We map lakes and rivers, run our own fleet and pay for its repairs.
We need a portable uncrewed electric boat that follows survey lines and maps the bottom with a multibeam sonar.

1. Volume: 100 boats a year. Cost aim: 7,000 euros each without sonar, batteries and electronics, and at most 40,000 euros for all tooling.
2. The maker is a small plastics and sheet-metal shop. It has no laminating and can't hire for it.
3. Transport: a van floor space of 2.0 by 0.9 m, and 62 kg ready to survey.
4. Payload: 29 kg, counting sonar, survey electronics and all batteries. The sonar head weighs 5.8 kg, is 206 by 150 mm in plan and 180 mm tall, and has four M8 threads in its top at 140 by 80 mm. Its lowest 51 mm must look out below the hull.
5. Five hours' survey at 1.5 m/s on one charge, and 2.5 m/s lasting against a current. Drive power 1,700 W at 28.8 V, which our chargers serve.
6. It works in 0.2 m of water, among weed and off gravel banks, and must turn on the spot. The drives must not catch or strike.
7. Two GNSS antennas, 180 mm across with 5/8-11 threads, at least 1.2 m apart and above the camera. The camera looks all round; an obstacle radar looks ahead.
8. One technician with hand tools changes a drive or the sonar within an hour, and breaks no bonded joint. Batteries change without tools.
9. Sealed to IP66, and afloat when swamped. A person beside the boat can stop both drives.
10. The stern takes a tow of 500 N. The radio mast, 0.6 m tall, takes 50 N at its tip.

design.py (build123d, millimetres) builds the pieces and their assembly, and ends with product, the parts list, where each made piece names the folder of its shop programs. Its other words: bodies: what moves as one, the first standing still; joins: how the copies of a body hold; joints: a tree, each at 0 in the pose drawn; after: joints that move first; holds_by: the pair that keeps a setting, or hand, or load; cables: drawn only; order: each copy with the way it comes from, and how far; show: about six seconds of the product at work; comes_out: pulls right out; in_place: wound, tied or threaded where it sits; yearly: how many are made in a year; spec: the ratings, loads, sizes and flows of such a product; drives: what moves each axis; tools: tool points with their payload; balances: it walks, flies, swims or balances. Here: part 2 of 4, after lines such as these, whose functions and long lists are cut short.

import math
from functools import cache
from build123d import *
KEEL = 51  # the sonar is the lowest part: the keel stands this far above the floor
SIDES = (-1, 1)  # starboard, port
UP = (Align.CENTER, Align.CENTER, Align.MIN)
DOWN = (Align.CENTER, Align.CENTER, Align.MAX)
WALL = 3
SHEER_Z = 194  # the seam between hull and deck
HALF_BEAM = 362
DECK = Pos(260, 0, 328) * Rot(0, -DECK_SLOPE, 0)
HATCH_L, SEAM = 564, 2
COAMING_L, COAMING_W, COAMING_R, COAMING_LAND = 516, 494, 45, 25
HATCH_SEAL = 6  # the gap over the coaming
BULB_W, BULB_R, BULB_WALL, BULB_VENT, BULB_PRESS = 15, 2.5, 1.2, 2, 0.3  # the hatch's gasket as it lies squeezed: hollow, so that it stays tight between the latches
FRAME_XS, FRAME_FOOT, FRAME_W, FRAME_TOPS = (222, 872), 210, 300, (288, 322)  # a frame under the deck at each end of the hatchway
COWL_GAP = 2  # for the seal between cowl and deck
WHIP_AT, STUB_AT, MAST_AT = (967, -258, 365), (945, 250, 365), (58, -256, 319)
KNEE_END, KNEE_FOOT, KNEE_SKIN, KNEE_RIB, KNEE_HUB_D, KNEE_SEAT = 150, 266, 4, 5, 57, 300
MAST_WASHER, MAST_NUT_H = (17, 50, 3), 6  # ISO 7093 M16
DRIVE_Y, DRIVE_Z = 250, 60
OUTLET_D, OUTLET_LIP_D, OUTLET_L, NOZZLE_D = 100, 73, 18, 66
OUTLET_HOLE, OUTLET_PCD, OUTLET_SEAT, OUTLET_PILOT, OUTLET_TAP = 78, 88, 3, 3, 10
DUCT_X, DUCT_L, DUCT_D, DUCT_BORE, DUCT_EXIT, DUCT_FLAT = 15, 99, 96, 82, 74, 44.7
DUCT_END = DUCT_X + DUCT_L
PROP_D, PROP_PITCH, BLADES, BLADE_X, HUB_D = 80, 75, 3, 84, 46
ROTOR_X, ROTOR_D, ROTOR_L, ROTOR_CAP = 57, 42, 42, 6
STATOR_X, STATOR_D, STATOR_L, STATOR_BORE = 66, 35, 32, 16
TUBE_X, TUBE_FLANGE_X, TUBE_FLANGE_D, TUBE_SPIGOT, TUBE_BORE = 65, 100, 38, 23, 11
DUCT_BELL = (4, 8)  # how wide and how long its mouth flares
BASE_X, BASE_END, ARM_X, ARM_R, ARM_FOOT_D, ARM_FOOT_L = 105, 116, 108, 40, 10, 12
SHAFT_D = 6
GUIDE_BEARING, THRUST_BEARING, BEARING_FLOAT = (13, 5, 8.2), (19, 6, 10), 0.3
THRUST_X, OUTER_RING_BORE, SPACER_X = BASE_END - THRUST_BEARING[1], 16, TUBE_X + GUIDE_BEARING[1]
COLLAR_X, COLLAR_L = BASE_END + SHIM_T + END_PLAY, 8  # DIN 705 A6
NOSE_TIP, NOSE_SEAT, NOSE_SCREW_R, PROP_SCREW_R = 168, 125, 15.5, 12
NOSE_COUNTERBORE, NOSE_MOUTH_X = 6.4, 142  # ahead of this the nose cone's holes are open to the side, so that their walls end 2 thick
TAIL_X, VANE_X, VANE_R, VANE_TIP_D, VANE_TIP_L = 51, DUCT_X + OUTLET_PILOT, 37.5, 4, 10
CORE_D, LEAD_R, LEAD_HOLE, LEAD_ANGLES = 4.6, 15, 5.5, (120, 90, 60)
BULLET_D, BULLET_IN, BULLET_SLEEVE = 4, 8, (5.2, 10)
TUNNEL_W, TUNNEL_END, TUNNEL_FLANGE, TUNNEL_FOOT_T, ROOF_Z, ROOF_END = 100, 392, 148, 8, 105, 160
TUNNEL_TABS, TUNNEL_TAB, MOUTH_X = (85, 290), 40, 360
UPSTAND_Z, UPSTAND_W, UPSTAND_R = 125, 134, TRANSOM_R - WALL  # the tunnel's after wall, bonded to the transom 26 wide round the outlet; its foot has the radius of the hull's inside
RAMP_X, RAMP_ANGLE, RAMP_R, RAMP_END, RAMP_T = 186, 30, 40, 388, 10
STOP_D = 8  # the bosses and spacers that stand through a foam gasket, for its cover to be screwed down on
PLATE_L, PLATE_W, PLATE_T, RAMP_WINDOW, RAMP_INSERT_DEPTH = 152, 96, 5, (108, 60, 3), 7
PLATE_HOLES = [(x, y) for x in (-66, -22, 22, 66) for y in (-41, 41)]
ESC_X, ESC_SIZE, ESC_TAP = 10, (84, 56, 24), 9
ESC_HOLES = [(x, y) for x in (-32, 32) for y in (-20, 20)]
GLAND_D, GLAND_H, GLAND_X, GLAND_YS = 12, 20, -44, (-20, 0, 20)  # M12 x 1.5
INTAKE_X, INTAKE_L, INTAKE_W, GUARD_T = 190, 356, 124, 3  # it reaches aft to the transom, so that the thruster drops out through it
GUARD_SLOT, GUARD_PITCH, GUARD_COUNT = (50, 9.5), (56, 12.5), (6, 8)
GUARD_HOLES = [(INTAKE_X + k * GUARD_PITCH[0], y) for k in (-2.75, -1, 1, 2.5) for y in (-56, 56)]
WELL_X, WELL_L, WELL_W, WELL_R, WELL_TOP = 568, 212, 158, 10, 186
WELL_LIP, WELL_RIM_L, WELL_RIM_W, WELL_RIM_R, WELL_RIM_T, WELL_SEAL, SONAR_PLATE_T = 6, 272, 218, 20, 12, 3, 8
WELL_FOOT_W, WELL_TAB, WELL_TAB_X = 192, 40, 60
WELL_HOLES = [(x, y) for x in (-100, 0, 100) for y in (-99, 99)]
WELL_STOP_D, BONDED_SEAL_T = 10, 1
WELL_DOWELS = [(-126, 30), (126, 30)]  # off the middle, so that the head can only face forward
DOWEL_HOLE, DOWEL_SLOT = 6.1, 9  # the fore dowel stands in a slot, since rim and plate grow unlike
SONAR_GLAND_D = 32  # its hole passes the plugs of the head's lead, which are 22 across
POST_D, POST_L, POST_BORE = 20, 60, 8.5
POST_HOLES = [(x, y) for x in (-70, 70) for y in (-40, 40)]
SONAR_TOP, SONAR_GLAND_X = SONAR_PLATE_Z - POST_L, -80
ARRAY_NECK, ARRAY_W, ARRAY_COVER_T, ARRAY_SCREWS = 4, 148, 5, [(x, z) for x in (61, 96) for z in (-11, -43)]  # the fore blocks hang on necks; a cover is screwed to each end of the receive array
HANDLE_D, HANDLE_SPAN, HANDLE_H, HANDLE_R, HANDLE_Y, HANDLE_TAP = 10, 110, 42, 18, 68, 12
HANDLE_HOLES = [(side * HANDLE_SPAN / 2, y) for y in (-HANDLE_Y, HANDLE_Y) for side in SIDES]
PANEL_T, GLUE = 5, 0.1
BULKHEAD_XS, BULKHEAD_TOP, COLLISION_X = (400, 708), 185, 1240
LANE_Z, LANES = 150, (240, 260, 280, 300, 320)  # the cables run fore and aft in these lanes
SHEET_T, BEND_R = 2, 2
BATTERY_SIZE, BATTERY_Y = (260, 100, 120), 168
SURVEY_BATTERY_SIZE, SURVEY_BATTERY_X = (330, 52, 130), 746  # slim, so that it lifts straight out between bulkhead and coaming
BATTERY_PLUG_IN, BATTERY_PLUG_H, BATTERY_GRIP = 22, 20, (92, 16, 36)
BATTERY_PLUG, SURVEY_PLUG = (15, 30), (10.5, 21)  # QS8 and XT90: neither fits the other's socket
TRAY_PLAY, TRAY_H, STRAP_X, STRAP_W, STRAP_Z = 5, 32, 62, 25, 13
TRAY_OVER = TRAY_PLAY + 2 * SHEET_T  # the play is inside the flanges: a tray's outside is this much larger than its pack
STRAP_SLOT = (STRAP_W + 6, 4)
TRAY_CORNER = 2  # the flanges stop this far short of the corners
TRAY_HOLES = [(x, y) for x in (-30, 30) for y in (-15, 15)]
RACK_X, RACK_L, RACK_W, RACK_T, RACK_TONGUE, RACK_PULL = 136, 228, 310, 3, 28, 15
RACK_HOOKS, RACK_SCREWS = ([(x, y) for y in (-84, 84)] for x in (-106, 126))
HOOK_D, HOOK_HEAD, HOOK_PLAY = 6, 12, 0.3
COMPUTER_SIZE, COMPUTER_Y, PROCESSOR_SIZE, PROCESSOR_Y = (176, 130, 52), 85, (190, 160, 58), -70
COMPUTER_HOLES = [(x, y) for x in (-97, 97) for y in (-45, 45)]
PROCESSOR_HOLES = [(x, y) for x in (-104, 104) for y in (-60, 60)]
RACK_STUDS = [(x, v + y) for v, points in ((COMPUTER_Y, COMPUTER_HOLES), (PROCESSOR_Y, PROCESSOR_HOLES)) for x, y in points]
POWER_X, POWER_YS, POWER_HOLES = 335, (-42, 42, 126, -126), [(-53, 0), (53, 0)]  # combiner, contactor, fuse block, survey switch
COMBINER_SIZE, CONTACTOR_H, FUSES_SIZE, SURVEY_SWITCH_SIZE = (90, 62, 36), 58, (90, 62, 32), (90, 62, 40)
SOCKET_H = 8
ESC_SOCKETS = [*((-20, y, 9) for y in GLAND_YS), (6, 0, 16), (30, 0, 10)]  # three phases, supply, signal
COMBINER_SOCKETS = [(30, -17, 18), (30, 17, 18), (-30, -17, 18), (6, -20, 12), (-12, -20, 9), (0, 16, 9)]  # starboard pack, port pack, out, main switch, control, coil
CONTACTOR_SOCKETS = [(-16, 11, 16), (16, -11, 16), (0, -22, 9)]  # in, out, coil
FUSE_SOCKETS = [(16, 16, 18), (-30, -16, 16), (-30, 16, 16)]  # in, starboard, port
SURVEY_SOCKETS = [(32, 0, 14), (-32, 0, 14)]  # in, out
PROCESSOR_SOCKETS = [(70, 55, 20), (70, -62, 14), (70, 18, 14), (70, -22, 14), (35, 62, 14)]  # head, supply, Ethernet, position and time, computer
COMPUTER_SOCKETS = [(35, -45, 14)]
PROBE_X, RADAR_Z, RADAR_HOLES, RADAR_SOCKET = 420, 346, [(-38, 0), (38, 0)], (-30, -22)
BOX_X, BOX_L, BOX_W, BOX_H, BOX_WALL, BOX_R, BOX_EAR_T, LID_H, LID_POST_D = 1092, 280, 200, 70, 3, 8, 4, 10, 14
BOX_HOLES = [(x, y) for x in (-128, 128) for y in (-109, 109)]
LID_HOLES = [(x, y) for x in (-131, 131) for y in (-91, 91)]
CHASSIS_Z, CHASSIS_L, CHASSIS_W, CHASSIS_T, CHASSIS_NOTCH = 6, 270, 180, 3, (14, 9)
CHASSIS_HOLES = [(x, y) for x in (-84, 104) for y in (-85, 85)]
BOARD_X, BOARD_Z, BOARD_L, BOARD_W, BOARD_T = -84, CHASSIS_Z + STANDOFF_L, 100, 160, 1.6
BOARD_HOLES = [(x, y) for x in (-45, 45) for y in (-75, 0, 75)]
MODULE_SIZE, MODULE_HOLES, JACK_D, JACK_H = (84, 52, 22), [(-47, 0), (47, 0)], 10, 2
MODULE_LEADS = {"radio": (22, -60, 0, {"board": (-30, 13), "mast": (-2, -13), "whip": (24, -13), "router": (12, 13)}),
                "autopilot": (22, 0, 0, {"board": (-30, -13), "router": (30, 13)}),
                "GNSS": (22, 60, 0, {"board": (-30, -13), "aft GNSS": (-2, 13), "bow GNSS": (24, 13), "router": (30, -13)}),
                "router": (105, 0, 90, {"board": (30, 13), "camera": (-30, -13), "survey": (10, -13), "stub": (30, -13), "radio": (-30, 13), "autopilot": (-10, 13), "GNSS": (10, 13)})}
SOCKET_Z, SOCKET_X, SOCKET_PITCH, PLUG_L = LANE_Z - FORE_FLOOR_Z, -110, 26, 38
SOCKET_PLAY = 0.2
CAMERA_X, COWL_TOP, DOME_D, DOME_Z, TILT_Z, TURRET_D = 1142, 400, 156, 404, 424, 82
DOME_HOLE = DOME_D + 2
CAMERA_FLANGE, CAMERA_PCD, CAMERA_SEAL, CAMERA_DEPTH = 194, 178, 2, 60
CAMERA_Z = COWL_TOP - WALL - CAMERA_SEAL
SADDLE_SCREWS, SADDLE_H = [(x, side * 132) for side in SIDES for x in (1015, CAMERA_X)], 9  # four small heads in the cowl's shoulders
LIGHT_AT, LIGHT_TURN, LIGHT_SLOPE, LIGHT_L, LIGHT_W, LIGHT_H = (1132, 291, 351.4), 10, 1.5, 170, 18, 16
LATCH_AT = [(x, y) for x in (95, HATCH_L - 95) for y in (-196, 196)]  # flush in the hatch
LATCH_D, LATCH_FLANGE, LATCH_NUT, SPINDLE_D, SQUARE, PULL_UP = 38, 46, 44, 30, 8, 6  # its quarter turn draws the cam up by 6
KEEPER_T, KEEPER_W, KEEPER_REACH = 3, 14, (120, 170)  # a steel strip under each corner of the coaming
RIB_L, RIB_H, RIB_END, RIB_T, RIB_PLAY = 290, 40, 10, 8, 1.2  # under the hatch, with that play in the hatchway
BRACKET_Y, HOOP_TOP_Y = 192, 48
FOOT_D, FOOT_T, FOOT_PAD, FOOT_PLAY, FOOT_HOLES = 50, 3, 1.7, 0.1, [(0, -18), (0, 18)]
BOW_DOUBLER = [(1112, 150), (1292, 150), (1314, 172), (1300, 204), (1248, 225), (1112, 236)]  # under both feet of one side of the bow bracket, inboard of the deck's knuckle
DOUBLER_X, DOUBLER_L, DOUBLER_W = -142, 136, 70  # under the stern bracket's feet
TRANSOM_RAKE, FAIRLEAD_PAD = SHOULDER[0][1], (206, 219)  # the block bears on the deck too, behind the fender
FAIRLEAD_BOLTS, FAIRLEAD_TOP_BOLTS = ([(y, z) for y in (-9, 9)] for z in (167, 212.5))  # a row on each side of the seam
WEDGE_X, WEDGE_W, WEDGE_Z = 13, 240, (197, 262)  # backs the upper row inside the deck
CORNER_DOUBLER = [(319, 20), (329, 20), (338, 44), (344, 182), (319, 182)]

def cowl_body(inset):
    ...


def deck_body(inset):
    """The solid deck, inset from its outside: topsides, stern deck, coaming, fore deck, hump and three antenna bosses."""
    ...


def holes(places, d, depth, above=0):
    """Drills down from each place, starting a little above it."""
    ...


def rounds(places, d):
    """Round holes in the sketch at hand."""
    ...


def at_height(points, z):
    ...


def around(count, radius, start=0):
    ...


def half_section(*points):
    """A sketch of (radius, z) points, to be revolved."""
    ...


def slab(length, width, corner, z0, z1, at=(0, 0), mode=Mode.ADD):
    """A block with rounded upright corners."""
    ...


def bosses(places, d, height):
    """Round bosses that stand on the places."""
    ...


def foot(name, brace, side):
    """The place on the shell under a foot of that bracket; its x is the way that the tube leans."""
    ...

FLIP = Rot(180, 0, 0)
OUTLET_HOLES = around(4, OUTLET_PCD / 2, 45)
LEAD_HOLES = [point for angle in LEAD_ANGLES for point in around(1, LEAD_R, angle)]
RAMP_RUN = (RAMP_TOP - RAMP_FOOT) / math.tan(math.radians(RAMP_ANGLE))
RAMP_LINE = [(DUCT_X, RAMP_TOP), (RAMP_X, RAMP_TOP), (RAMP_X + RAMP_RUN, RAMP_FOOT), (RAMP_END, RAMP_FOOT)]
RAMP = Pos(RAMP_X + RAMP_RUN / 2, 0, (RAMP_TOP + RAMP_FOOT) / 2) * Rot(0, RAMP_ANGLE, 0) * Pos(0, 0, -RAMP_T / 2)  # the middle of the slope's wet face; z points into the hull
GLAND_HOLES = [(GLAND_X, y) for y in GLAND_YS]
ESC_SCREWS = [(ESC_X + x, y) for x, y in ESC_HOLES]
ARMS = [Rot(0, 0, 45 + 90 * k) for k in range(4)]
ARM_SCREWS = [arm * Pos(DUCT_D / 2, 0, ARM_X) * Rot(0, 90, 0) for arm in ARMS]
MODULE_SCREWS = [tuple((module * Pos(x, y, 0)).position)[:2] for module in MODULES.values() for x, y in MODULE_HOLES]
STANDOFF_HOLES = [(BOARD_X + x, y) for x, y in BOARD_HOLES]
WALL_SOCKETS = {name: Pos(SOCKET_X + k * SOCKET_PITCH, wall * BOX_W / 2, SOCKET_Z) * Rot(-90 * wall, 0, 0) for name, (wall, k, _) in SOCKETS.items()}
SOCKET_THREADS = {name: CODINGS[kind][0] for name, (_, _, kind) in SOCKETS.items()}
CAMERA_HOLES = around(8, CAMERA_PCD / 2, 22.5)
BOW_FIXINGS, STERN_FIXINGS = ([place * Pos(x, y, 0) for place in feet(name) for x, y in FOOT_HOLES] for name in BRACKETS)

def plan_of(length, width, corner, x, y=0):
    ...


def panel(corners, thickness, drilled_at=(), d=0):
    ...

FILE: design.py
def make_corner_doubler():
    """Backs the transom where the sheet is drawn thinnest."""
    return panel(CORNER_DOUBLER, PANEL_T)


def make_deck_doubler():
    """Under both feet of one side of the stern bracket."""
    leg, brace = ((DECK.inverse() * foot("stern", brace, 1)).position.X - DOUBLER_X for brace in (False, True))
    with BuildPart() as doubler:
        slab(DOUBLER_L, DOUBLER_W, 12, 0, PANEL_T)
        holes([(u + x, y, PANEL_T) for u in (leg, brace) for x, y in FOOT_HOLES], 5.5, PANEL_T)
    return doubler.part


def make_mast_knee():
    """A skin that follows the deck's corner, with a solid hub under the mast's boss and ribs from it to side and transom."""
    (x, y, top), inboard = MAST_AT, -BRACKET_Y - DOUBLER_W / 2 - GLUE
    corner = deck_body(WALL).intersect(Solid.make_box(KNEE_END + 20, HALF_BEAM + inboard + 20, top - KNEE_FOOT + 20, Plane((0, -HALF_BEAM, KNEE_FOOT - 10)))).solids()[0]
    with BuildPart() as pockets:
        add(corner.moved(Pos(KNEE_SKIN, KNEE_SKIN, -KNEE_SKIN)))
        with BuildSketch(Plane.XY.offset(top)):
            with Locations((x, y)):
                Circle(KNEE_HUB_D / 2)
                Rectangle(2 * x, KNEE_RIB, align=(Align.MAX, Align.CENTER))
                Rectangle(KNEE_RIB, HALF_BEAM)
            with Locations((0, inboard)):
                Rectangle(4 * KNEE_END, 2 * KNEE_RIB)
            with Locations((KNEE_END, y)):
                Rectangle(2 * KNEE_RIB, HALF_BEAM)
        extrude(amount=-top, mode=Mode.SUBTRACT)
    with BuildPart() as knee:
        add(corner.moved(Pos(GLUE, GLUE, -GLUE)))
        with Locations((KNEE_END, inboard, KNEE_FOOT)):
            Box(KNEE_END, HALF_BEAM, top, align=(Align.MAX, Align.MAX, Align.MIN), mode=Mode.INTERSECT)
        add(pockets.part, mode=Mode.SUBTRACT)
        holes([(x, y, KNEE_SEAT)], MAST_WASHER[1] + 1, top)
        holes([MAST_AT], MAST_WASHER[0], top)
    return knee.part


@cache
def bow_doubler():
    """The port one. It follows the deck's underside; the rivet nuts are set through both, and it closes the hole under the leg."""
    under = 2 * WALL + COWL_GAP + GLUE
    outside, inside = cowl_body(under), cowl_body(under + PANEL_T)
    with BuildPart() as doubler:
        with BuildSketch(Plane.XY.offset(COWL_TOP)) as plan:
            Polygon(*BOW_DOUBLER, align=None)
            fillet(plan.vertices(), 12)
        extrude(amount=-90)
        add(outside, mode=Mode.INTERSECT)
        add(inside, mode=Mode.SUBTRACT)
        holes([place for place in BOW_FIXINGS if place.position.Y > 0], 7.2, under + PANEL_T + 2)
    return doubler.part


def make_port_bow_doubler():
    return bow_doubler()


def make_starboard_bow_doubler():
    port = bow_doubler()
    with BuildPart() as doubler:
        add(port)
        mirror(about=Plane.XZ, mode=Mode.REPLACE)
    return doubler.part


def make_transom_wedge():
    """Between the deck's raked transom and the upper backing plate; drawn across the boat."""
    (z0, z1), bend = WEDGE_Z, FAIRLEAD_PAD[0]
    rake = [(TRANSOM_RAKE * (z - SHEER_Z) + (WALL + GLUE) * math.hypot(1, TRANSOM_RAKE), z) for z in (z1, bend)]
    with BuildPart() as wedge:
        with BuildSketch(Plane.ZY):
            Polygon((WEDGE_X, z0), (WEDGE_X, z1), *rake, (rake[1][0], z0), align=None)
        extrude(amount=WEDGE_W / 2, both=True)
        holes(at_height(FAIRLEAD_TOP_BOLTS, WEDGE_X), 6.8, WEDGE_X)
    return wedge.part


def deck_frame(k):
    """A beam with two legs, cut to the deck's inside less the glue line."""
    plane = Plane.YZ.offset(FRAME_XS[k])
    cut = Face.make_rect(4000, 4000, plane).intersect(deck_body(WALL))
    station = plane.to_local_coords(cut.faces().sort_by(SortBy.AREA)[-1]).scale(0.999).moved(Pos(0, 0.001 * FRAME_FOOT))
    with BuildPart() as frame:
        with BuildSketch():
            add(station)
            Rectangle(4 * HALF_BEAM, 2 * FRAME_FOOT, mode=Mode.SUBTRACT)
            RectangleRounded(2 * FRAME_W, 2 * FRAME_TOPS[k], 50, mode=Mode.SUBTRACT)
        extrude(amount=PANEL_T, dir=(0, 0, 1))
    return frame.part


def make_aft_frame():
    return deck_frame(0)


def make_fore_frame():
    return deck_frame(1)


def make_hatch_rib():
    """Keeps the hatch's edge down on the gasket between two latches, and centres it in the hatchway."""
    end, knee = RIB_L / 2, RIB_L / 2 - RIB_H
    return panel([(-end, 0), (-end, -RIB_END), (-knee, -RIB_H), (knee, -RIB_H), (end, -RIB_END), (end, 0)], RIB_T)


def make_latch_doubler():
    """Backs the hatch round a latch, and joins the ends of two ribs; about the middle of the hatch."""
    x, y = (size / 2 - COAMING_LAND - RIB_PLAY for size in (COAMING_L, COAMING_W))
    with BuildPart() as doubler:
        with BuildSketch() as plan:
            Polygon((RIB_L / 2, RIB_L / 2), (x, RIB_L / 2), (x, y), (RIB_L / 2, y), align=None)
            fillet(plan.vertices().sort_by_distance((x, y))[0], COAMING_R - COAMING_LAND)
            rounds([(LATCH_AT[-1][0] - HATCH_L / 2, LATCH_AT[-1][1])], LATCH_D + 0.5)
        extrude(amount=PANEL_T / 2, both=True)
    return doubler.part


def make_latch_keeper():
    """The cam runs on it, and it spreads the pull along two sides of the coaming; about the middle of the hatch."""
    with BuildPart() as keeper:
        with BuildSketch():
            for k, mode in ((COAMING_LAND - KEEPER_W, Mode.ADD), (COAMING_LAND, Mode.SUBTRACT)):
                RectangleRounded(COAMING_L - 2 * k, COAMING_W - 2 * k, COAMING_R - k, mode=mode)
            with Locations(KEEPER_REACH):
                Rectangle(COAMING_L, COAMING_W, align=(Align.MIN, Align.MIN), mode=Mode.INTERSECT)
        extrude(amount=KEEPER_T / 2, both=True)
    return keeper.part


def make_cable_comb():
    """Holds five cables clear of the edges of a bulkhead's notch; each is pressed in through its slit."""
    lanes = [(y - LANES[2], 0) for y in LANES]
    with BuildPart() as comb:
        with BuildSketch():
            RectangleRounded(LANES[-1] - LANES[0] + 40, 40, 6)
            rounds(lanes, 8)
            with Locations(*lanes):
                Rectangle(2, 20, align=(Align.CENTER, Align.MIN), mode=Mode.SUBTRACT)
        extrude(amount=3)
    return comb.part


def gasket(outer, inner, thickness, bolts=(), d=0, at=(0, 0)):
    """A flat frame; outer and inner are (length, width, corner)."""
    with BuildPart() as frame:
        with BuildSketch():
            with Locations(at):
                RectangleRounded(*outer)
                RectangleRounded(*inner, mode=Mode.SUBTRACT)
            if bolts:
                rounds(bolts, d)
        extrude(amount=thickness)
    return frame.part


def make_hatch_gasket():
    """A hollow rounded oblong profile round the hatchway, as it lies squeezed; it breathes through a hole in the inner wall of each end."""
    inset, height = COAMING_LAND - 1 - BULB_W / 2, HATCH_SEAL + BULB_PRESS
    length, width, corner = COAMING_L - 2 * inset, COAMING_W - 2 * inset, COAMING_R - inset
    with BuildPart() as seal:
        with BuildSketch(Plane.XZ), Locations((length / 2, height / 2)):
            for wall, mode in ((0, Mode.ADD), (BULB_WALL, Mode.SUBTRACT)):
                RectangleRounded(BULB_W - 2 * wall, height - 2 * wall, BULB_R - wall, mode=mode)
        sweep(path=plan_of(length, width, corner, 0).outer_wire())
        with Locations(Plane.YZ.shift_origin((0, 0, height / 2))):
            Cylinder(BULB_VENT / 2, length, mode=Mode.SUBTRACT)
    return seal.part


# ---- Drives: all but the outlets lies inside the hull


def make_tunnel_wall():
    """Lies against the transom and follows its round foot; the duct is screwed to it. Drawn across the boat."""
    with BuildPart() as wall:
        with BuildSketch(Plane.XY.offset(WALL)) as plan:
            with Locations((0, WALL + GLUE)):
                Rectangle(UPSTAND_W, UPSTAND_Z - WALL - GLUE, align=(Align.CENTER, Align.MIN))
            fillet(plan.vertices().group_by(Axis.Y)[-1], 10)
            rounds([(0, DRIVE_Z)], OUTLET_HOLE + 0.2)
            rounds([(y, DRIVE_Z + z) for y, z in OUTLET_HOLES], 4.5)
        extrude(amount=DUCT_X - WALL)
        with BuildSketch(Plane.YZ):
            with Locations((WALL + GLUE + UPSTAND_R, WALL + UPSTAND_R)):
                Rectangle(UPSTAND_R + 1, UPSTAND_R + 1, align=(Align.MAX, Align.MAX))
                Circle(UPSTAND_R, mode=Mode.SUBTRACT)
        extrude(amount=UPSTAND_W, both=True, mode=Mode.SUBTRACT)
    return wall.part


def make_tunnel_foot():
    """Bonded to the hull round the intake; the guard is screwed to it, and the sides' tabs stand in its notches."""
    with BuildPart() as foot:
        with BuildSketch(Plane.XY.offset(WALL)) as plan:
            with Locations((DUCT_X, 0)):
                Rectangle(TUNNEL_END - DUCT_X, TUNNEL_FLANGE, align=(Align.MIN, Align.CENTER))
            fillet(plan.vertices().group_by(Axis.X)[-1], 14)
            Rectangle(2 * MOUTH_X, TUNNEL_W, mode=Mode.SUBTRACT)
            with Locations(*((x, 0) for x in TUNNEL_TABS)):
                Rectangle(TUNNEL_TAB + 0.2, TUNNEL_W + 2 * (PANEL_T + GLUE), mode=Mode.SUBTRACT)
        extrude(amount=TUNNEL_FOOT_T)
        holes([place * FLIP for place in at_height(GUARD_HOLES, WALL)], 4, 6)
    return foot.part


def make_tunnel_ramp():
    """Roof and ramp in one strip, which leads the water up from the intake. The roof rests on the sides; the ramp lies between them, and laps onto the foot."""
    with BuildPart() as ramp:
        with BuildSketch(Plane.XZ):
            with BuildLine() as middle:
                FilletPolyline(*RAMP_LINE, radius=RAMP_R)
            trace(middle.line, RAMP_T)
        extrude(amount=TUNNEL_W / 2 - GLUE, both=True)
        with Locations((DUCT_X, 0, ROOF_Z)):
            Box(ROOF_END - DUCT_X, TUNNEL_W + 2 * PANEL_T, RAMP_T, align=(Align.MIN, Align.CENTER, Align.MIN))
        with BuildSketch(Plane(RAMP)):  # the controller stands through this window
            RectangleRounded(*RAMP_WINDOW)
        extrude(amount=RAMP_T, mode=Mode.SUBTRACT)
        holes([RAMP * place * FLIP for place in at_height(PLATE_HOLES, 0)], 5, RAMP_INSERT_DEPTH)
    return ramp.part


def make_tunnel_side():
    """Stands a little proud of the ramp, for a fillet of adhesive; drawn in the boat's x and z."""
    foot, proud = WALL + TUNNEL_FOOT_T, 4
    low, high = foot + RAMP_T + proud, ROOF_Z + RAMP_T + proud
    with BuildPart() as side:
        with BuildSketch():
            Polygon((DUCT_X, foot), (RAMP_END, foot), (RAMP_END, low), (RAMP_X + RAMP_RUN + proud, low), (RAMP_X + proud, high),
                    (ROOF_END + GLUE, high), (ROOF_END + GLUE, ROOF_Z), (DUCT_X, ROOF_Z), align=None)
            with Locations(*((x, foot) for x in TUNNEL_TABS)):
                Rectangle(TUNNEL_TAB, TUNNEL_FOOT_T - GLUE, align=(Align.CENTER, Align.MAX))
        extrude(amount=PANEL_T / 2, both=True)
    return side.part


def make_weed_guard():
    with BuildPart() as guard:
        with BuildSketch():
            with Locations((INTAKE_X, 0)):
                RectangleRounded(INTAKE_L - 2, INTAKE_W - 2, 9)
                with GridLocations(*GUARD_PITCH, *GUARD_COUNT):
                    SlotOverall(*GUARD_SLOT, mode=Mode.SUBTRACT)
        extrude(amount=GUARD_T)
        countersinks([place * FLIP for place in at_height(GUARD_HOLES, 0)], 3, GUARD_T)
    return guard.part


def make_tunnel_gasket():
    return gasket((PLATE_L, PLATE_W, 6), RAMP_WINDOW, 3, PLATE_HOLES, STOP_D + 0.5)


def countersinks(places, d, depth):
    """For ISO 10642 screws."""
    with Locations(*places):
        CounterSinkHole((d + 0.5) / 2, 1.12 * d, depth, 90)


def make_mounting_plate():
    """Closes the ramp's window. The stream washes its underside and cools the controller, which is bedded on it in thermal paste."""
    with BuildPart() as plate:
        slab(PLATE_L, PLATE_W, 6, 0, PLATE_T)
        countersinks([place * FLIP for place in at_height(PLATE_HOLES + ESC_SCREWS, 0)], 4, PLATE_T)
        holes(at_height(GLAND_HOLES, PLATE_T), GLAND_D, PLATE_T)
    return plate.part


DUCT_OUTSIDE = [(DUCT_D / 2 - 1, DUCT_X), (DUCT_D / 2, DUCT_X + 1), (DUCT_D / 2, DUCT_END - 1), (DUCT_D / 2 - 1, DUCT_END)]
DUCT_INSIDE = [(DUCT_BORE / 2 + DUCT_BELL[0], DUCT_END), (DUCT_BORE / 2, DUCT_END - DUCT_BELL[1]), (DUCT_BORE / 2, TAIL_X), (DUCT_EXIT / 2, VANE_X + 2), (DUCT_EXIT / 2, VANE_X),
               (OUTLET_HOLE / 2, VANE_X), (OUTLET_HOLE / 2, DUCT_X + 0.5), (OUTLET_HOLE / 2 + 0.5, DUCT_X)]


def make_duct():
    """A nozzle with seats for the base's arms and the tail cone's vanes. Its flat clocks it under the tunnel's roof, and the outlet's spigot centres it."""
    with BuildPart() as duct:
        with BuildSketch(Plane.XZ):
            with BuildLine():
                Polyline(*DUCT_INSIDE[1:], *DUCT_OUTSIDE, DUCT_INSIDE[0])
                TangentArc(DUCT_INSIDE[1], DUCT_INSIDE[0], tangent=(0, 1))
            make_face()
        revolve(axis=Axis.Z)
        split(bisect_by=Plane.ZX.offset(DUCT_FLAT), keep=Keep.BOTTOM)
        holes([place * FLIP for place in at_height(OUTLET_HOLES, DUCT_X)], 4, OUTLET_TAP + 2)
        holes(at_height(around(4, ARM_R, 45), DUCT_END), ARM_FOOT_D, ARM_FOOT_L)
        holes(ARM_SCREWS, 3.2, 6)
        holes([place * FLIP for place in at_height(around(4, VANE_R), DUCT_X)], VANE_TIP_D, OUTLET_PILOT + VANE_TIP_L)
    return duct.part


def make_thruster_base():
    """A hub on four streamlined arms, whose feet sit in the duct's mouth."""
    with BuildPart() as base:
        with Locations((0, 0, BASE_X)):
            Cylinder(HUB_D / 2, BASE_END - BASE_X, align=UP)
        for arm in ARMS:
            with BuildSketch(*(Plane(arm * Pos(r, 0, z) * Rot(0, 90, 0)) for r, z in ((HUB_D / 2 - 2, ARM_X + 2.5), (ARM_R, ARM_X)))):
                Ellipse(5.2, 3.6)
            loft()
        with Locations(*at_height(around(4, ARM_R, 45), DUCT_END)):
            Cylinder(ARM_FOOT_D / 2 - 0.1, ARM_FOOT_L, align=DOWN)
        holes(ARM_SCREWS, 2.3, 14)
        holes([(0, 0, BASE_END)], TUBE_SPIGOT + 0.3, 12)
        holes(at_height(around(2, NOSE_SCREW_R), BASE_END), 3.4, 12)
        with BuildSketch(Plane.XY.offset(BASE_X)):  # the ways for the cores are open to the bore
            for angle in LEAD_ANGLES:
                with Locations(Rot(0, 0, angle)):
                    SlotCenterToCenter(2 * LEAD_R, LEAD_HOLE + 0.5)
            split(bisect_by=Plane.ZX)
            Polygon((0, 0), *LEAD_HOLES[::-1], align=None)  # the ribs between them end blunt
        extrude(amount=BASE_END - BASE_X, mode=Mode.SUBTRACT)
    return base.part


# (radius, x) from the after end forward; the stator is bonded on
BEARING_TUBE = [(STATOR_BORE / 2 - 0.5, TUBE_X), (STATOR_BORE / 2 - 0.025, TUBE_X + 1), (STATOR_BORE / 2 - 0.025, STATOR_X + STATOR_L), (9, STATOR_X + STATOR_L),
                (9, TUBE_FLANGE_X), (TUBE_FLANGE_D / 2 - 0.5, TUBE_FLANGE_X), (TUBE_FLANGE_D / 2, TUBE_FLANGE_X + 0.5), (TUBE_FLANGE_D / 2, BASE_X),
                (TUBE_SPIGOT / 2, BASE_X), (TUBE_SPIGOT / 2, BASE_END - 0.5), (TUBE_SPIGOT / 2 - 0.5, BASE_END)]


def bearing_seat(end, inward, d, depth):
    """(radius, x) from the chamfer at that end of the tube to the shoulder, and on to the tube's bore."""
    r, floor = d / 2, end + inward * depth
    return [(r + 0.3, end), (r, end + inward * 0.3), (r, floor), (TUBE_BORE / 2, floor)]


GUIDE_SEAT = bearing_seat(TUBE_X, 1, GUIDE_BEARING[0] + 0.01, GUIDE_BEARING[1] + BEARING_FLOAT)  # H7
THRUST_SEAT = [*bearing_seat(BASE_END, -1, THRUST_BEARING[0] - 0.014, THRUST_BEARING[1])[:3],  # N7; its shoulder touches the outer ring only
               (OUTER_RING_BORE / 2, THRUST_X), (OUTER_RING_BORE / 2, THRUST_X - 1), (TUBE_BORE / 2, THRUST_X - 1)]


def make_bearing_tube():
    with BuildPart() as tube:
        revolve(half_section(*GUIDE_SEAT[::-1], *BEARING_TUBE, *THRUST_SEAT), Axis.Z)
        holes(at_height(around(2, NOSE_SCREW_R), BASE_X), 3, BASE_X - TUBE_FLANGE_X)
        holes(at_height(LEAD_HOLES, BASE_X), LEAD_HOLE, BASE_X - TUBE_FLANGE_X)
    return tube.part


def ogive(base, shoulder, tip):
    """The half section of a cone as wide as the hub."""
    with BuildSketch(Plane.XZ) as section:
        with BuildLine():
            Polyline((0, tip), (0, base), (HUB_D / 2, base), (HUB_D / 2, shoulder))
            Bezier((HUB_D / 2, shoulder), (HUB_D / 2, (shoulder + tip) / 2), (7, tip), (0, tip))
        make_face()
    return section.sketch

def make_nose_cone():
    """Its after face holds the thrust bearing's outer ring in, and its pocket keeps the stream off that bearing."""
    with BuildPart() as cone:
        revolve(ogive(BASE_END, NOSE_SEAT + 4, NOSE_TIP), Axis.Z)
        holes([Pos(0, 0, BASE_END) * FLIP], OUTER_RING_BORE, COLLAR_L + 6)
        holes(at_height(around(2, NOSE_SCREW_R), NOSE_SEAT), 3.4, 10)
        holes([place * FLIP for place in at_height(around(2, NOSE_SCREW_R), NOSE_SEAT)], NOSE_COUNTERBORE, 45)
        holes(at_height(LEAD_HOLES, NOSE_TIP), LEAD_HOLE + 0.5, NOSE_TIP - BASE_END)
        with BuildSketch(Plane.XY.offset(NOSE_MOUTH_X)):
            for radius, angles, width in ((NOSE_SCREW_R, (0, 180), NOSE_COUNTERBORE), (LEAD_R, LEAD_ANGLES, LEAD_HOLE + 0.5)):
                with Locations(*(Rot(0, 0, angle) * Pos(radius, 0) for angle in angles)):
                    Rectangle(HUB_D / 2, width, align=(Align.MIN, Align.CENTER))
        extrude(amount=NOSE_TIP - NOSE_MOUTH_X, mode=Mode.SUBTRACT)
    return cone.part


def make_tail_cone():
    with BuildPart() as cone:
        revolve(ogive(TAIL_X, TAIL_X - 3, DUCT_X + 1), Axis.Z)
        for turn in range(0, 360, 90):
            with BuildSketch(Plane.XZ.rotated((0, 0, turn))):
                Polygon((4, DUCT_X + 9), (VANE_R - 10, VANE_X), (VANE_R, VANE_X), (VANE_R, VANE_X + VANE_TIP_L), (4, TAIL_X - 2), align=None)
            extrude(amount=1.5, both=True)
        with Locations(*at_height(around(4, VANE_R), VANE_X)):
            Cylinder(VANE_TIP_D / 2 - 0.1, VANE_TIP_L, align=UP)
    return cone.part


def propeller(hand):
    """Three blades on a helix of even pitch; the hub slips over the motor's bell and is screwed to its end."""
    sections = []
    for r, half_chord, thick in ((17, 11, 5), (25, 17, 4.2), (33, 20, 3), (41, 16, 2.2)):
        face = lambda way: [Vector(r, v := half_chord * k / 3, BLADE_X + hand * PROP_PITCH * math.atan2(v, r) / math.tau + way * (0.5 + (thick - 1) / 2 * (1 - k * k / 9))) for k in range(-3, 4)]
        front, back = face(1), face(-1)
        sections.append(Wire([Edge.make_spline(front), Edge.make_line(front[-1], back[-1]), Edge.make_spline(back[::-1]), Edge.make_line(back[0], front[0])]))
    with BuildPart() as screw:
        with Locations((0, 0, ROTOR_X - 3)):
            Cylinder(HUB_D / 2, BASE_X - ROTOR_X + 2, align=UP)
        with PolarLocations(0, BLADES):
            add(Solid.make_loft(sections))
        Cylinder(PROP_D / 2, 4 * BLADE_X, mode=Mode.INTERSECT)
        holes([Pos(0, 0, ROTOR_X) * FLIP], ROTOR_D + 0.3, ROTOR_L + 10)
        holes(at_height(around(2, PROP_SCREW_R), ROTOR_X), 3.4, 4)
        holes(at_height(around(2, PROP_SCREW_R, 90), ROTOR_X), 6, 4)  # water flows through the motor
    return screw.part


def make_right_propeller():
    return propeller(1)


def make_left_propeller():
    return propeller(-1)


OUTLET_OUTSIDE = [(OUTLET_LIP_D / 2, -OUTLET_L), (OUTLET_D / 2, -1), (OUTLET_D / 2, 0), (OUTLET_HOLE / 2 - 0.2, 0), (OUTLET_HOLE / 2 - 0.2, VANE_X - 1), (OUTLET_HOLE / 2 - 0.7, VANE_X - 0.5)]
OUTLET_INSIDE = [(DUCT_EXIT / 2, VANE_X - 0.5), (NOZZLE_D / 2, 2 - OUTLET_L), (NOZZLE_D / 2, -OUTLET_L)]


def make_outlet():
    with BuildPart() as outlet:
        revolve(half_section(*OUTLET_OUTSIDE, *OUTLET_INSIDE), Axis.Z)
        holes(at_height(OUTLET_HOLES, 0), 4.5, OUTLET_L)
        holes(at_height(OUTLET_HOLES, -OUTLET_SEAT), 8, OUTLET_L)
    return outlet.part


def make_stator():
    with BuildPart() as stator:
        with Locations((0, 0, STATOR_X)):
            Cylinder(STATOR_D / 2, STATOR_L, align=UP)
            with PolarLocations(STATOR_D / 2, 12, 15):
                Box(2, 2, STATOR_L, align=UP, mode=Mode.SUBTRACT)
            Cylinder(STATOR_BORE / 2, STATOR_L, align=UP, mode=Mode.SUBTRACT)
    return stator.part


def make_rotor():
    """A steel bell with fourteen magnets."""
    with BuildPart() as rotor:
        revolve(half_section((SHAFT_D / 2, ROTOR_X), (ROTOR_D / 2 - 0.5, ROTOR_X), (ROTOR_D / 2, ROTOR_X + 0.5), (ROTOR_D / 2, ROTOR_X + ROTOR_L), (ROTOR_D / 2 - 1.4, ROTOR_X + ROTOR_L),
                             (ROTOR_D / 2 - 1.4, ROTOR_X + ROTOR_CAP), (4, ROTOR_X + ROTOR_CAP), (4, TUBE_X), (SHAFT_D / 2, TUBE_X)), Axis.Z)
        with Locations((0, 0, STATOR_X + 1)), PolarLocations(STATOR_D / 2 + 0.4, 14):
            Box(2, 6.5, STATOR_L - 2, align=(Align.MIN, Align.CENTER, Align.MIN))
        holes(at_height(around(2, PROP_SCREW_R), ROTOR_X + ROTOR_CAP), 3, ROTOR_CAP)
        holes(at_height(around(2, PROP_SCREW_R, 90), ROTOR_X + ROTOR_CAP), 6, ROTOR_CAP)
    return rotor.part


def make_shaft():
    seat, end, r = TUBE_X, COLLAR_X + COLLAR_L + 1, SHAFT_D / 2
    with BuildPart() as shaft:
        revolve(half_section((0, ROTOR_X), (r, ROTOR_X), (r, seat), (r - 0.005, seat), (r - 0.005, end - 0.5), (r - 0.5, end), (0, end)), Axis.Z)
        with Locations((0, r - 0.5, COLLAR_X + 1)):  # a flat for the set screw
            Box(SHAFT_D, 2, COLLAR_L - 2, align=(Align.CENTER, Align.MIN, Align.MIN), mode=Mode.SUBTRACT)
    return shaft.part


def outer_ring(d, width, race):
    """With the balls and both seals."""
    with BuildPart() as ring:
        revolve(half_section((race / 2, 0), *chamfered(d, width, 0.3), (race / 2, width)), Axis.Z)
    return ring.part


def inner_ring(d, width, race):
    return washer(SHAFT_D, race - 0.1, width)


def make_motor_plug():
    """A bullet with its sleeve, on the end of a core. Its pin is slit crosswise into four springs."""
    (sleeve, length), r = BULLET_SLEEVE, BULLET_D / 2
    pin = turned((r - 0.5, -BULLET_IN), (r + 0.02, 1 - BULLET_IN), (r + 0.02, -1.5), (r - 0.2, -1), (r - 0.2, 0), (sleeve / 2, 0), (sleeve / 2, length))
    with BuildPart() as bullet:
        add(pin)
        holes([Pos(0, 0, -BULLET_IN) * FLIP], BULLET_D - 1.4, BULLET_IN - 0.5)
        with Locations((0, 0, -BULLET_IN)), PolarLocations(0, 2, angular_range=180):
            Box(sleeve, 0.5, BULLET_IN - 0.5, align=UP, mode=Mode.SUBTRACT)
    return bullet.part


def make_motor_gland():
    """Closed round its core on the bench; it stays shut when the drive is changed."""
    r = GLAND_D / 2
    with BuildPart() as gland:
        revolve(half_section((0, -PLATE_T), (r, -PLATE_T), (r, GLAND_H - 2), (r - 2, GLAND_H), (0, GLAND_H)), Axis.Z)
        hexagon(14, 0, 4)
        hexagon(14, 7, GLAND_H - 4)
        holes([(0, 0, GLAND_H)], LEAD_HOLE, GLAND_H + PLATE_T)
    return gland.part


def make_collar():
    with BuildPart() as collar:
        Cylinder(6, COLLAR_L, align=UP)
        holes([(0, 0, COLLAR_L)], SHAFT_D, COLLAR_L)
        holes([Pos(0, 6, COLLAR_L / 2) * Rot(-90, 0, 0)], 4, 5)
    return collar.part


def case(size, ears, hole=4.5, sockets=(), fins=0, ear_t=3):
    """A bought unit in its case: ears to screw it down, cooling fins and sockets on top."""
    length, width, height = size
    with BuildPart() as unit:
        slab(length, width, 5, 0, height)
        for x, y in ears:
            slab(*((14, 22) if abs(y) > width / 2 else (22, 14)), 4, 0, ear_t, (x, y - math.copysign(4, y)) if abs(y) > width / 2 else (x - math.copysign(4 if hole > 4 else 6, x), y))
            holes([(x, y, ear_t)], hole, ear_t)
        if fins:
            with Locations((-length / 2, 0, height)), GridLocations(0, (width - 16) / fins, 1, fins):
                Box(length * 0.6, 5, 6, align=(Align.MIN, Align.CENTER, Align.MAX), mode=Mode.SUBTRACT)
        for x, y, d in sockets:
            with Locations((x, y, height)):
                Cylinder(d / 2, 2 * SOCKET_H)
    return unit.part


def make_motor_controller():
    housing = case(ESC_SIZE, [], sockets=ESC_SOCKETS)
    with BuildPart() as controller:
        add(housing)
        holes([place * FLIP for place in at_height(ESC_HOLES, 0)], 4, ESC_TAP)
        holes([(x, y, ESC_SIZE[2] + SOCKET_H) for x, y, _ in ESC_SOCKETS[:3]], BULLET_D, BULLET_IN + 1)
    return controller.part


# ---- Sonar


TRUNK_L, TRUNK_W = WELL_L + 2 * WELL_LIP, WELL_W + 2 * WELL_LIP  # inside its walls
TRUNK_Z = (WALL + PANEL_T, WELL_TOP - WELL_RIM_T)


def make_trunk_foot():
    """Bonded to the hull round the opening; the walls' tabs stand in its slots."""
    with BuildPart() as foot:
        with BuildSketch():
            RectangleRounded(WELL_RIM_L, WELL_FOOT_W, WELL_R)
            RectangleRounded(WELL_L, WELL_W, WELL_R, mode=Mode.SUBTRACT)
            with GridLocations(2 * WELL_TAB_X, TRUNK_W + PANEL_T, 2, 2):
                Rectangle(WELL_TAB + 0.2, PANEL_T + 0.2, mode=Mode.SUBTRACT)
            with GridLocations(TRUNK_L + PANEL_T, 0, 2, 1):
                Rectangle(PANEL_T + 0.2, WELL_TAB + 0.2, mode=Mode.SUBTRACT)
        extrude(amount=PANEL_T)
    return foot.part


def trunk_wall(start, end, tabs):
    with BuildPart() as wall:
        with BuildSketch():
            with Locations((start, TRUNK_Z[0])):
                Rectangle(end - start, TRUNK_Z[1] - TRUNK_Z[0], align=(Align.MIN, Align.MIN))
            with Locations(*((x, TRUNK_Z[0]) for x in tabs)):
                Rectangle(WELL_TAB, PANEL_T - GLUE, align=(Align.CENTER, Align.MAX))
        extrude(amount=PANEL_T / 2, both=True)
    return wall.part


def make_trunk_side():
    """Runs from bulkhead to bulkhead and is bonded to both, so that they take a knock on the sonar."""
    return trunk_wall(BULKHEAD_XS[0] + PANEL_T + GLUE - WELL_X, BULKHEAD_XS[1] - GLUE - WELL_X, (-WELL_TAB_X, WELL_TAB_X))


def make_trunk_end():
    return trunk_wall(-TRUNK_W / 2, TRUNK_W / 2, (0,))


def make_trunk_rim():
    with BuildPart() as rim:
        slab(WELL_RIM_L, WELL_RIM_W, WELL_RIM_R, -WELL_RIM_T, 0)
        slab(TRUNK_L, TRUNK_W, WELL_R, -WELL_RIM_T, 0, mode=Mode.SUBTRACT)
        holes(at_height(WELL_HOLES, 0), 6, WELL_RIM_T)
        holes(at_height(WELL_DOWELS, 0), DOWEL_HOLE, WELL_RIM_T)  # the dowels are bonded in
    return rim.part


def make_well_gasket():
    return gasket((WELL_RIM_L, WELL_RIM_W, WELL_RIM_R), (TRUNK_L, TRUNK_W, WELL_R), 4.5, WELL_HOLES + WELL_DOWELS, WELL_STOP_D + 0.5)


def make_sonar_plate():
    top = SONAR_PLATE_T
    with BuildPart() as plate:
        slab(WELL_RIM_L, WELL_RIM_W, WELL_RIM_R, 0, top)
        holes(at_height(WELL_HOLES + HANDLE_HOLES, top), 5.5, top)
        holes(at_height(WELL_DOWELS[:1], top), DOWEL_HOLE, top)
        with BuildSketch():
            with Locations(WELL_DOWELS[1]):
                SlotOverall(DOWEL_SLOT, DOWEL_HOLE)
        extrude(amount=top, mode=Mode.SUBTRACT)
        holes(at_height(POST_HOLES, top), 9, top)
        holes([(SONAR_GLAND_X, 0, top)], SONAR_GLAND_D, top)  # M32 x 1.5 split gland
    return plate.part


def chamfered(d, length, c=0.5):
    return [(d / 2 - c, 0), (d / 2, c), (d / 2, length - c), (d / 2 - c, length)]


def make_sonar_post():
    with BuildPart() as post:
        revolve(half_section((POST_BORE / 2, 0), *chamfered(POST_D, POST_L), (POST_BORE / 2, POST_L)), Axis.Z)
    return post.part


def bent(corners, radius, d, wall=None):
    """Rod or tube through the corners."""
    with BuildPart() as stock:
        with BuildLine() as path:
            FilletPolyline(*corners, radius=radius)
        with BuildSketch(Plane(corners[0], z_dir=corners[1] - corners[0])):
            Circle(d / 2)
            if wall:
                Circle(d / 2 - wall, mode=Mode.SUBTRACT)
        sweep(path=path.wire())
    return stock.part


HANDLE_CORNERS = [Vector(side * HANDLE_SPAN / 2, 0, z) for side, z in ((-1, 0), (-1, HANDLE_H), (1, HANDLE_H), (1, 0))]


def make_handle():
    rod = bent(HANDLE_CORNERS, HANDLE_R, HANDLE_D)
    with BuildPart() as handle:
        add(rod)
        holes([Pos(side * HANDLE_SPAN / 2, 0, 0) * FLIP for side in SIDES], 5, HANDLE_TAP)
    return handle.part


def make_sonar_frame():
    """The head's housing, which holds its arrays at right angles. x from the middle of the well."""
    with BuildPart() as frame:
        slab(200, 150, 22, 0, SONAR_TOP)
        with Locations((SONAR_GLAND_X, 0, SONAR_TOP)):
            Cylinder(11, 18, align=UP)
        holes(at_height(POST_HOLES, SONAR_TOP), 8, 16)
    return frame.part


def make_transmit_array():
    with BuildPart() as array:
        slab(114, 62, 14, -43, 0, (-46, 0))
        slab(35, 96, 4, -43, -ARRAY_NECK, (31.5, 0))
        slab(40, 40, 4, -ARRAY_NECK - 1, 0, (22, 0))
    return array.part


def make_receive_array():
    with BuildPart() as array:
        with BuildSketch(Plane.XZ) as side:
            Polygon((52, -ARRAY_NECK), (52, -13), (55, -13), (55, -28), (52, -28), (52, -45), (62, -KEEL), (103, -KEEL), (103, -ARRAY_NECK), align=None)
        extrude(amount=ARRAY_W / 2, both=True)
        slab(38, ARRAY_W - 30, 4, -ARRAY_NECK, 0, (76, 0))
        for way in SIDES:
            seam = Pos(0, way * (ARRAY_W / 2 - ARRAY_COVER_T), 0)
            extrude(seam * (side.sketch - offset(side.sketch, -0.6, kind=Kind.INTERSECTION, mode=Mode.PRIVATE)), 0.3, both=True, mode=Mode.SUBTRACT)
            screws = [Pos(x, way * ARRAY_W / 2, z) * Rot(-90 * way, 0, 0) for x, z in ARRAY_SCREWS]
            holes(screws, 6.5, 3)
            bosses([place * Pos(0, 0, -3) for place in screws], 5.5, 2.6)
            holes(screws, 2.5, 2)
    return array.part


def make_sound_speed_probe():
    with BuildPart() as probe:
        revolve(half_section((0, -KEEL), (5, -KEEL), (5, -8), (16, -8), (16, -3), (8, -3), (8, 0), (0, 0)), Axis.Z)
    return probe.part


def make_altimeter():
    with BuildPart() as sounder:
        Cylinder(12, 24, align=DOWN)
    return sounder.part


# ---- Trays, supply and controls


def flange_section(height):
    """The section of an upright flange on a sheet that lies on z = 0 and ends at u = 0, where its bend begins."""
    out = BEND_R + SHEET_T
    with BuildSketch() as section:
        with BuildLine():
            RadiusArc((0, 0), (out, out), -out)
            Polyline((out, out), (out, height), (BEND_R, height), (BEND_R, out))
            RadiusArc((BEND_R, out), (0, SHEET_T), BEND_R)
            Line((0, SHEET_T), (0, 0))
        make_face()
    return section.sketch


def pack_tray(size):
    length, width = (side + TRAY_PLAY - 2 * BEND_R for side in size[:2])
    lip = flange_section(TRAY_H)
    with BuildPart() as tray:
        Box(length, width, SHEET_T, align=UP)
        for turn, reach, span in ((0, length, width), (90, width, length), (180, length, width), (270, width, length)):
            extrude(Rot(0, 0, turn) * Pos(reach / 2, 0, 0) * Rot(90, 0, 0) * lip, span / 2 - TRAY_CORNER, both=True)
        with BuildSketch(Plane.XZ):
            with Locations(*((side * STRAP_X, STRAP_Z) for side in SIDES)):
                SlotOverall(*STRAP_SLOT)
        extrude(amount=width, both=True, mode=Mode.SUBTRACT)
        holes(at_height(TRAY_HOLES, SHEET_T), 4.5, SHEET_T)
    return tray.part


def make_battery_tray():
    return pack_tray(BATTERY_SIZE)


def make_survey_tray():
    return pack_tray(SURVEY_BATTERY_SIZE)


def pack_socket(size):
    return Pos(BATTERY_PLUG_IN - size[0] / 2, 0, size[2])


def battery(size, plug):
    length, width, height = size
    span, bar, rise = BATTERY_GRIP
    with BuildPart() as pack:
        slab(length, width, 8, 0, height)
        chamfer(pack.edges().group_by(Axis.Z)[0], BEND_R)
        Box(2 * STRAP_X + STRAP_W + 8, width, STRAP_Z - SHEET_T + 0.75, align=UP, mode=Mode.SUBTRACT)  # clears the straps and the screws
        with BuildSketch(Plane.XZ):  # a carrying handle
            with Locations((0, height)):
                RectangleRounded(span, 2 * rise, 14)
                RectangleRounded(span - 14, 2 * rise - 18, 7, mode=Mode.SUBTRACT)
        extrude(amount=bar / 2, both=True)
        with Locations(pack_socket(size)):
            Box(plug[0] - 0.05, plug[1] - 0.05, 8, align=DOWN, mode=Mode.SUBTRACT)  # its socket, which grips the plug
    return pack.part


def make_battery():
    return battery(BATTERY_SIZE, BATTERY_PLUG)


def make_survey_battery():
    return battery(SURVEY_BATTERY_SIZE, SURVEY_PLUG)


def battery_plug(length, width, fused=False):
    with BuildPart() as plug:
        slab(length, width, 2, -8, 0)
        slab(length + 2.5, width + 2, 3, 0, BATTERY_PLUG_H)
        if fused:
            slab(30, 14, 3, 2, BATTERY_PLUG_H, (18, 0))
    return plug.part


def make_battery_plug():
    return battery_plug(*BATTERY_PLUG)


def make_survey_plug():
    """Its fuse guards the thin lead from the pack on."""
    return battery_plug(*SURVEY_PLUG, fused=True)


def pack_strap(size):
    width, top, low = size[1] + TRAY_OVER, SHEET_T + size[2], STRAP_Z + 0.75
    with BuildPart() as strap:
        with BuildSketch(Plane.YZ):
            with Locations((0, (top + low) / 2)):
                RectangleRounded(width + 3, top - low + 3, 2)
                RectangleRounded(width, top - low, 0.5, mode=Mode.SUBTRACT)
        extrude(amount=STRAP_W / 2, both=True)
        slab(STRAP_W + 6, 34, 4, top + 1, top + 9)  # its cam buckle
    return strap.part


def make_battery_strap():
    return pack_strap(BATTERY_SIZE)


def make_survey_strap():
    return pack_strap(SURVEY_BATTERY_SIZE)


def make_rack():
    """Carries computer and sonar processor, bedded in thermal paste, and leads their heat to the cooler under its middle."""
    with BuildPart() as rack:
        with BuildSketch():
            RectangleRounded(RACK_L, RACK_W, 8)
            with Locations(*((RACK_L / 2, y) for _, y in RACK_SCREWS)):
                RectangleRounded(2 * (RACK_SCREWS[0][0] + 10) - RACK_L, RACK_TONGUE, 6)
            with Locations(*((-RACK_L / 2, y) for _, y in RACK_HOOKS)):  # a slot with a flared mouth for each hook
                SlotCenterToCenter(RACK_L + 2 * RACK_HOOKS[0][0], HOOK_D + 2 * HOOK_PLAY, mode=Mode.SUBTRACT)
                Rectangle(HOOK_D + 4, HOOK_D + 4, rotation=45, mode=Mode.SUBTRACT)
            rounds(RACK_SCREWS, 5)
            rounds(RACK_STUDS, 4)
        extrude(amount=RACK_T)
    return rack.part


def make_rack_hook():
    neck = RACK_T + HOOK_PLAY
    screw = turned((1.5, -PANEL_T), (2, 0.5 - PANEL_T), (2, 0), (HOOK_D / 2, 0), (HOOK_D / 2, neck), (HOOK_HEAD / 2 - 0.8, neck), (HOOK_HEAD / 2, neck + 0.8), (HOOK_HEAD / 2, neck + 3))
    with BuildPart() as hook:
        add(screw)
        hexagon(3, neck + 1, neck + 3, Mode.SUBTRACT)
    return hook.part


def make_computer():
    return case(COMPUTER_SIZE, COMPUTER_HOLES, sockets=COMPUTER_SOCKETS, fins=10)


def make_sonar_processor():
    return case(PROCESSOR_SIZE, PROCESSOR_HOLES, sockets=PROCESSOR_SOCKETS, fins=12)


def make_pack_combiner():
    return case(COMBINER_SIZE, POWER_HOLES, sockets=COMBINER_SOCKETS)


def make_fuse_block():
    return case(FUSES_SIZE, POWER_HOLES, sockets=FUSE_SOCKETS)


def make_contactor():
    with BuildPart() as contactor:
        with BuildSketch():
            SlotOverall(120, 24)
        extrude(amount=3)
        Cylinder(32, CONTACTOR_H, align=UP)
        chamfer(contactor.edges().sort_by(Axis.Z)[-1], 2)
        holes(at_height(POWER_HOLES, 3), 4.5, 3)
        for x, y, d in CONTACTOR_SOCKETS:
            with Locations((x, y, CONTACTOR_H)):
                Cylinder(d / 2, SOCKET_H, align=UP)
    return contactor.part


def make_survey_switch():
    housing = case(SURVEY_SWITCH_SIZE, POWER_HOLES, sockets=SURVEY_SOCKETS)
    with BuildPart() as switch:
        add(housing)
        with Locations((0, 0, SURVEY_SWITCH_SIZE[2])):
            Cylinder(19, 6, align=UP)
            Box(10, 40, 20, align=UP)
    return switch.part


def make_bilge_probe():
    with BuildPart() as probe:
        slab(18, 40, 4, 0, 20)
    return probe.part


def make_control_box():
    with BuildPart() as box:
        slab(BOX_L, BOX_W, BOX_R, 0, BOX_H)
        for x, y in BOX_HOLES:
            slab(16, 24, 4, 0, BOX_EAR_T, (x, y - math.copysign(5, y)))
        slab(BOX_L - 2 * BOX_WALL, BOX_W - 2 * BOX_WALL, BOX_R - BOX_WALL, BOX_WALL, BOX_H, mode=Mode.SUBTRACT)
        bosses(at_height(LID_HOLES, 0), LID_POST_D, BOX_H)
        bosses(at_height(CHASSIS_HOLES, BOX_WALL), 9, CHASSIS_Z - BOX_WALL)
        holes(at_height(LID_HOLES, BOX_H), 5, 14)
        holes(at_height(CHASSIS_HOLES, CHASSIS_Z), 3, 4.5)
        holes(at_height(BOX_HOLES, BOX_EAR_T), 4.5, BOX_EAR_T)
        for name, place in WALL_SOCKETS.items():
            holes([place], SOCKET_THREADS[name] + SOCKET_PLAY, BOX_WALL)
    return box.part


def make_box_lid():
    with BuildPart() as lid:
        slab(BOX_L, BOX_W, BOX_R, 0, LID_H)
        slab(BOX_L - 2 * BOX_WALL, BOX_W - 2 * BOX_WALL, BOX_R - BOX_WALL, 0, LID_H - BOX_WALL, mode=Mode.SUBTRACT)
        bosses(at_height(LID_HOLES, 0), LID_POST_D, LID_H)
        holes(at_height(LID_HOLES, LID_H), 5.5, LID_H)
    return lid.part


def make_chassis():
    """Carries board and modules, and leads their heat to the box's floor."""
    with BuildPart() as plate:
        with BuildSketch():
            Rectangle(CHASSIS_L, CHASSIS_W - 2 * CHASSIS_NOTCH[1])
            Rectangle(CHASSIS_L - 2 * CHASSIS_NOTCH[0], CHASSIS_W)
            rounds(CHASSIS_HOLES, 3.4)
            rounds(MODULE_SCREWS, 3)
            rounds(STANDOFF_HOLES, 4.2)
        extrude(amount=CHASSIS_T)
    return plate.part


def thermal_pad(size, thickness):
    """As it lies squeezed."""
    with BuildPart() as pad:
        Box(*size, thickness, align=UP)
    return pad.part


def make_control_board():
    with BuildPart() as board:
        Box(BOARD_L, BOARD_W, BOARD_T, align=UP)
        holes(at_height(BOARD_HOLES, BOARD_T), 3.2, BOARD_T)
    return board.part


def module(name):
    """Radio, autopilot, GNSS receiver and router come in cases of one size."""
    housing = case(MODULE_SIZE, MODULE_HOLES, 3.2, ear_t=BOARD_T)
    with BuildPart() as unit:
        add(housing)
        bosses(at_height(MODULE_LEADS[name][3].values(), MODULE_SIZE[2]), JACK_D, JACK_H)
    return unit.part


def hexagon(across_flats, z0, z1, mode=Mode.ADD):
    with BuildSketch(Plane.XY.offset(z0)) as plan:
        RegularPolygon(across_flats / 2, 6, major_radius=False)
    extrude(plan.sketch, z1 - z0, mode=mode)


@cache
def connector(d):
    """A panel socket with a thread of that size, and its plug screwed on."""
    r = d / 2
    with BuildPart() as pair:
        revolve(half_section((0, -8), (r, -8), (r, 8), (r + 1.5, 8), (r + 1.5, 20), (r - 0.5, 20), (r - 0.5, 30), (d / 3, PLUG_L), (0, PLUG_L)), Axis.Z)
        hexagon(d + 4, 0, 3)
    return pair.part


def make_split_gland():
    """Its halves close round the lead after the plug has been passed through the plate."""
    r = SONAR_GLAND_D / 2
    with BuildPart() as gland:
        revolve(half_section((4.5, -SONAR_PLATE_T), (r, -SONAR_PLATE_T), (r, 18), (r - 3, 24), (4.5, 24)), Axis.Z)
        hexagon(38, 0, 7)
        holes([(0, 0, 24)], 9.2, 24 + SONAR_PLATE_T)
    return gland.part


def make_radar():
    with BuildPart() as radar:
        slab(96, 64, 6, 0, 20)
        with Locations(RADAR_SOCKET):
            Cylinder(6, PANEL_T + 4, align=DOWN)
        holes([place * FLIP for place in at_height(RADAR_HOLES, 0)], 4, 9)
    return radar.part


# ---- Camera, lights and hatch fittings


def make_camera_base():
    with BuildPart() as base:
        revolve(half_section((0, -CAMERA_DEPTH - SOCKET_H), (7, -CAMERA_DEPTH - SOCKET_H), (7, -CAMERA_DEPTH), (58, -CAMERA_DEPTH), (72, -6), (CAMERA_FLANGE / 2, -6),
                             (CAMERA_FLANGE / 2, 0), (15, 0), (15, -14), (20, -14), (20, -20), (0, -20)), Axis.Z)
        bosses(at_height(CAMERA_HOLES, 0), STOP_D, CAMERA_SEAL - 0.1)
        holes(at_height(CAMERA_HOLES, CAMERA_SEAL), 4, CAMERA_SEAL + 6)
    return base.part


def make_camera_dome():
    r, z = DOME_D / 2, DOME_Z - CAMERA_Z
    with BuildPart() as dome:
        with BuildSketch(Plane.XZ):
            with BuildLine():
                Polyline((r - 2, z), (r - 2, 0), (r, 0), (r, z))
                RadiusArc((r, z), (0, z + r), -r)
                Line((0, z + r), (0, z + r - 2))
                RadiusArc((0, z + r - 2), (r - 2, z), r - 2)
            make_face()
        revolve(axis=Axis.Z)
    return dome.part


def make_lead_saddle():
    """Under the cowl: the slack of a lead is tied to it."""
    with BuildPart() as saddle:
        slab(7, 7, 1.5, 0, SADDLE_H)
        holes([FLIP], 3, 6.5)
    return saddle.part


def make_camera_turret():
    r, z = TURRET_D / 2, TILT_Z - CAMERA_Z
    with BuildPart() as turret:
        with BuildSketch(Plane.XZ):
            with BuildLine():
                Polyline((0, z + r), (0, -19.95), (19.95, -19.95), (19.95, -14.05), (14.95, -14.05), (14.95, 0.5), (r, 0.5), (r, z))
                RadiusArc((r, z), (0, z + r), -r)
            make_face()
        revolve(axis=Axis.Z)
        with Locations((0, 0, 4)):
            Box(2 * r, 40.1, 2 * r, align=UP, mode=Mode.SUBTRACT)
        with Locations(Pos(0, 0, z) * Rot(90, 0, 0)):
            Cylinder(5, 56, mode=Mode.SUBTRACT)
    return turret.part


def make_camera_head():
    """About its tilt axis: a hood over the lens block."""
    with BuildPart() as head:
        Sphere(TURRET_D / 2)
        with BuildSketch(Plane.XZ):
            Circle(TILT_Z - CAMERA_Z - 5)
            Polygon((0, 0), (60, -10), (60, 60), (-60, 60), align=None)  # its rear edge clears the turret's floor at full tilt
            with Locations((18, 0)):
                Rectangle(50, 28)
        extrude(amount=20, both=True, mode=Mode.INTERSECT)
        with Locations(Rot(90, 0, 0)):
            Cylinder(4.97, 55)
        holes([Pos(TURRET_D / 2, 0, 0) * Rot(0, 90, 0)], 22, 5)
    return head.part


def make_camera_gasket():
    with BuildPart() as ring:
        with BuildSketch():
            Circle(CAMERA_FLANGE / 2)
            rounds([(0, 0)], DOME_HOLE)
            rounds(CAMERA_HOLES, STOP_D + 0.5)
        extrude(amount=3)
    return ring.part


def make_light_lens():
    half = LIGHT_L / 2
    with BuildPart() as lens:
        with BuildSketch(Plane.XZ) as side:
            Polygon((-half, 0), (half, 0), (half, 1.5), (half - 30, LIGHT_H), (-20, LIGHT_H), (-half, 1.5), align=None)
            fillet(side.vertices().group_by(Axis.Y)[-1], 30)
        extrude(amount=LIGHT_W / 2, both=True)
        with BuildSketch():
            SlotOverall(LIGHT_L - 1, LIGHT_W - 1)
        extrude(amount=LIGHT_H + 1, taper=8, mode=Mode.INTERSECT)
        with Locations((12, 0, 0)):
            Box(84, 8.4, 6, align=UP, mode=Mode.SUBTRACT)
    return lens.part


def make_light_gasket():
    """Foam that takes up the deck's curve under the flat lens."""
    with BuildPart() as pad:
        with BuildSketch():
            SlotOverall(LIGHT_L - 1, LIGHT_W - 1)
            rounds([(0, 0)], 6)
        extrude(amount=-4)
    return pad.part


def make_led_strip():
    with BuildPart() as strip:
        with Locations((12, 0, 1)):
            Box(83, 8.2, 5, align=UP)
    return strip.part
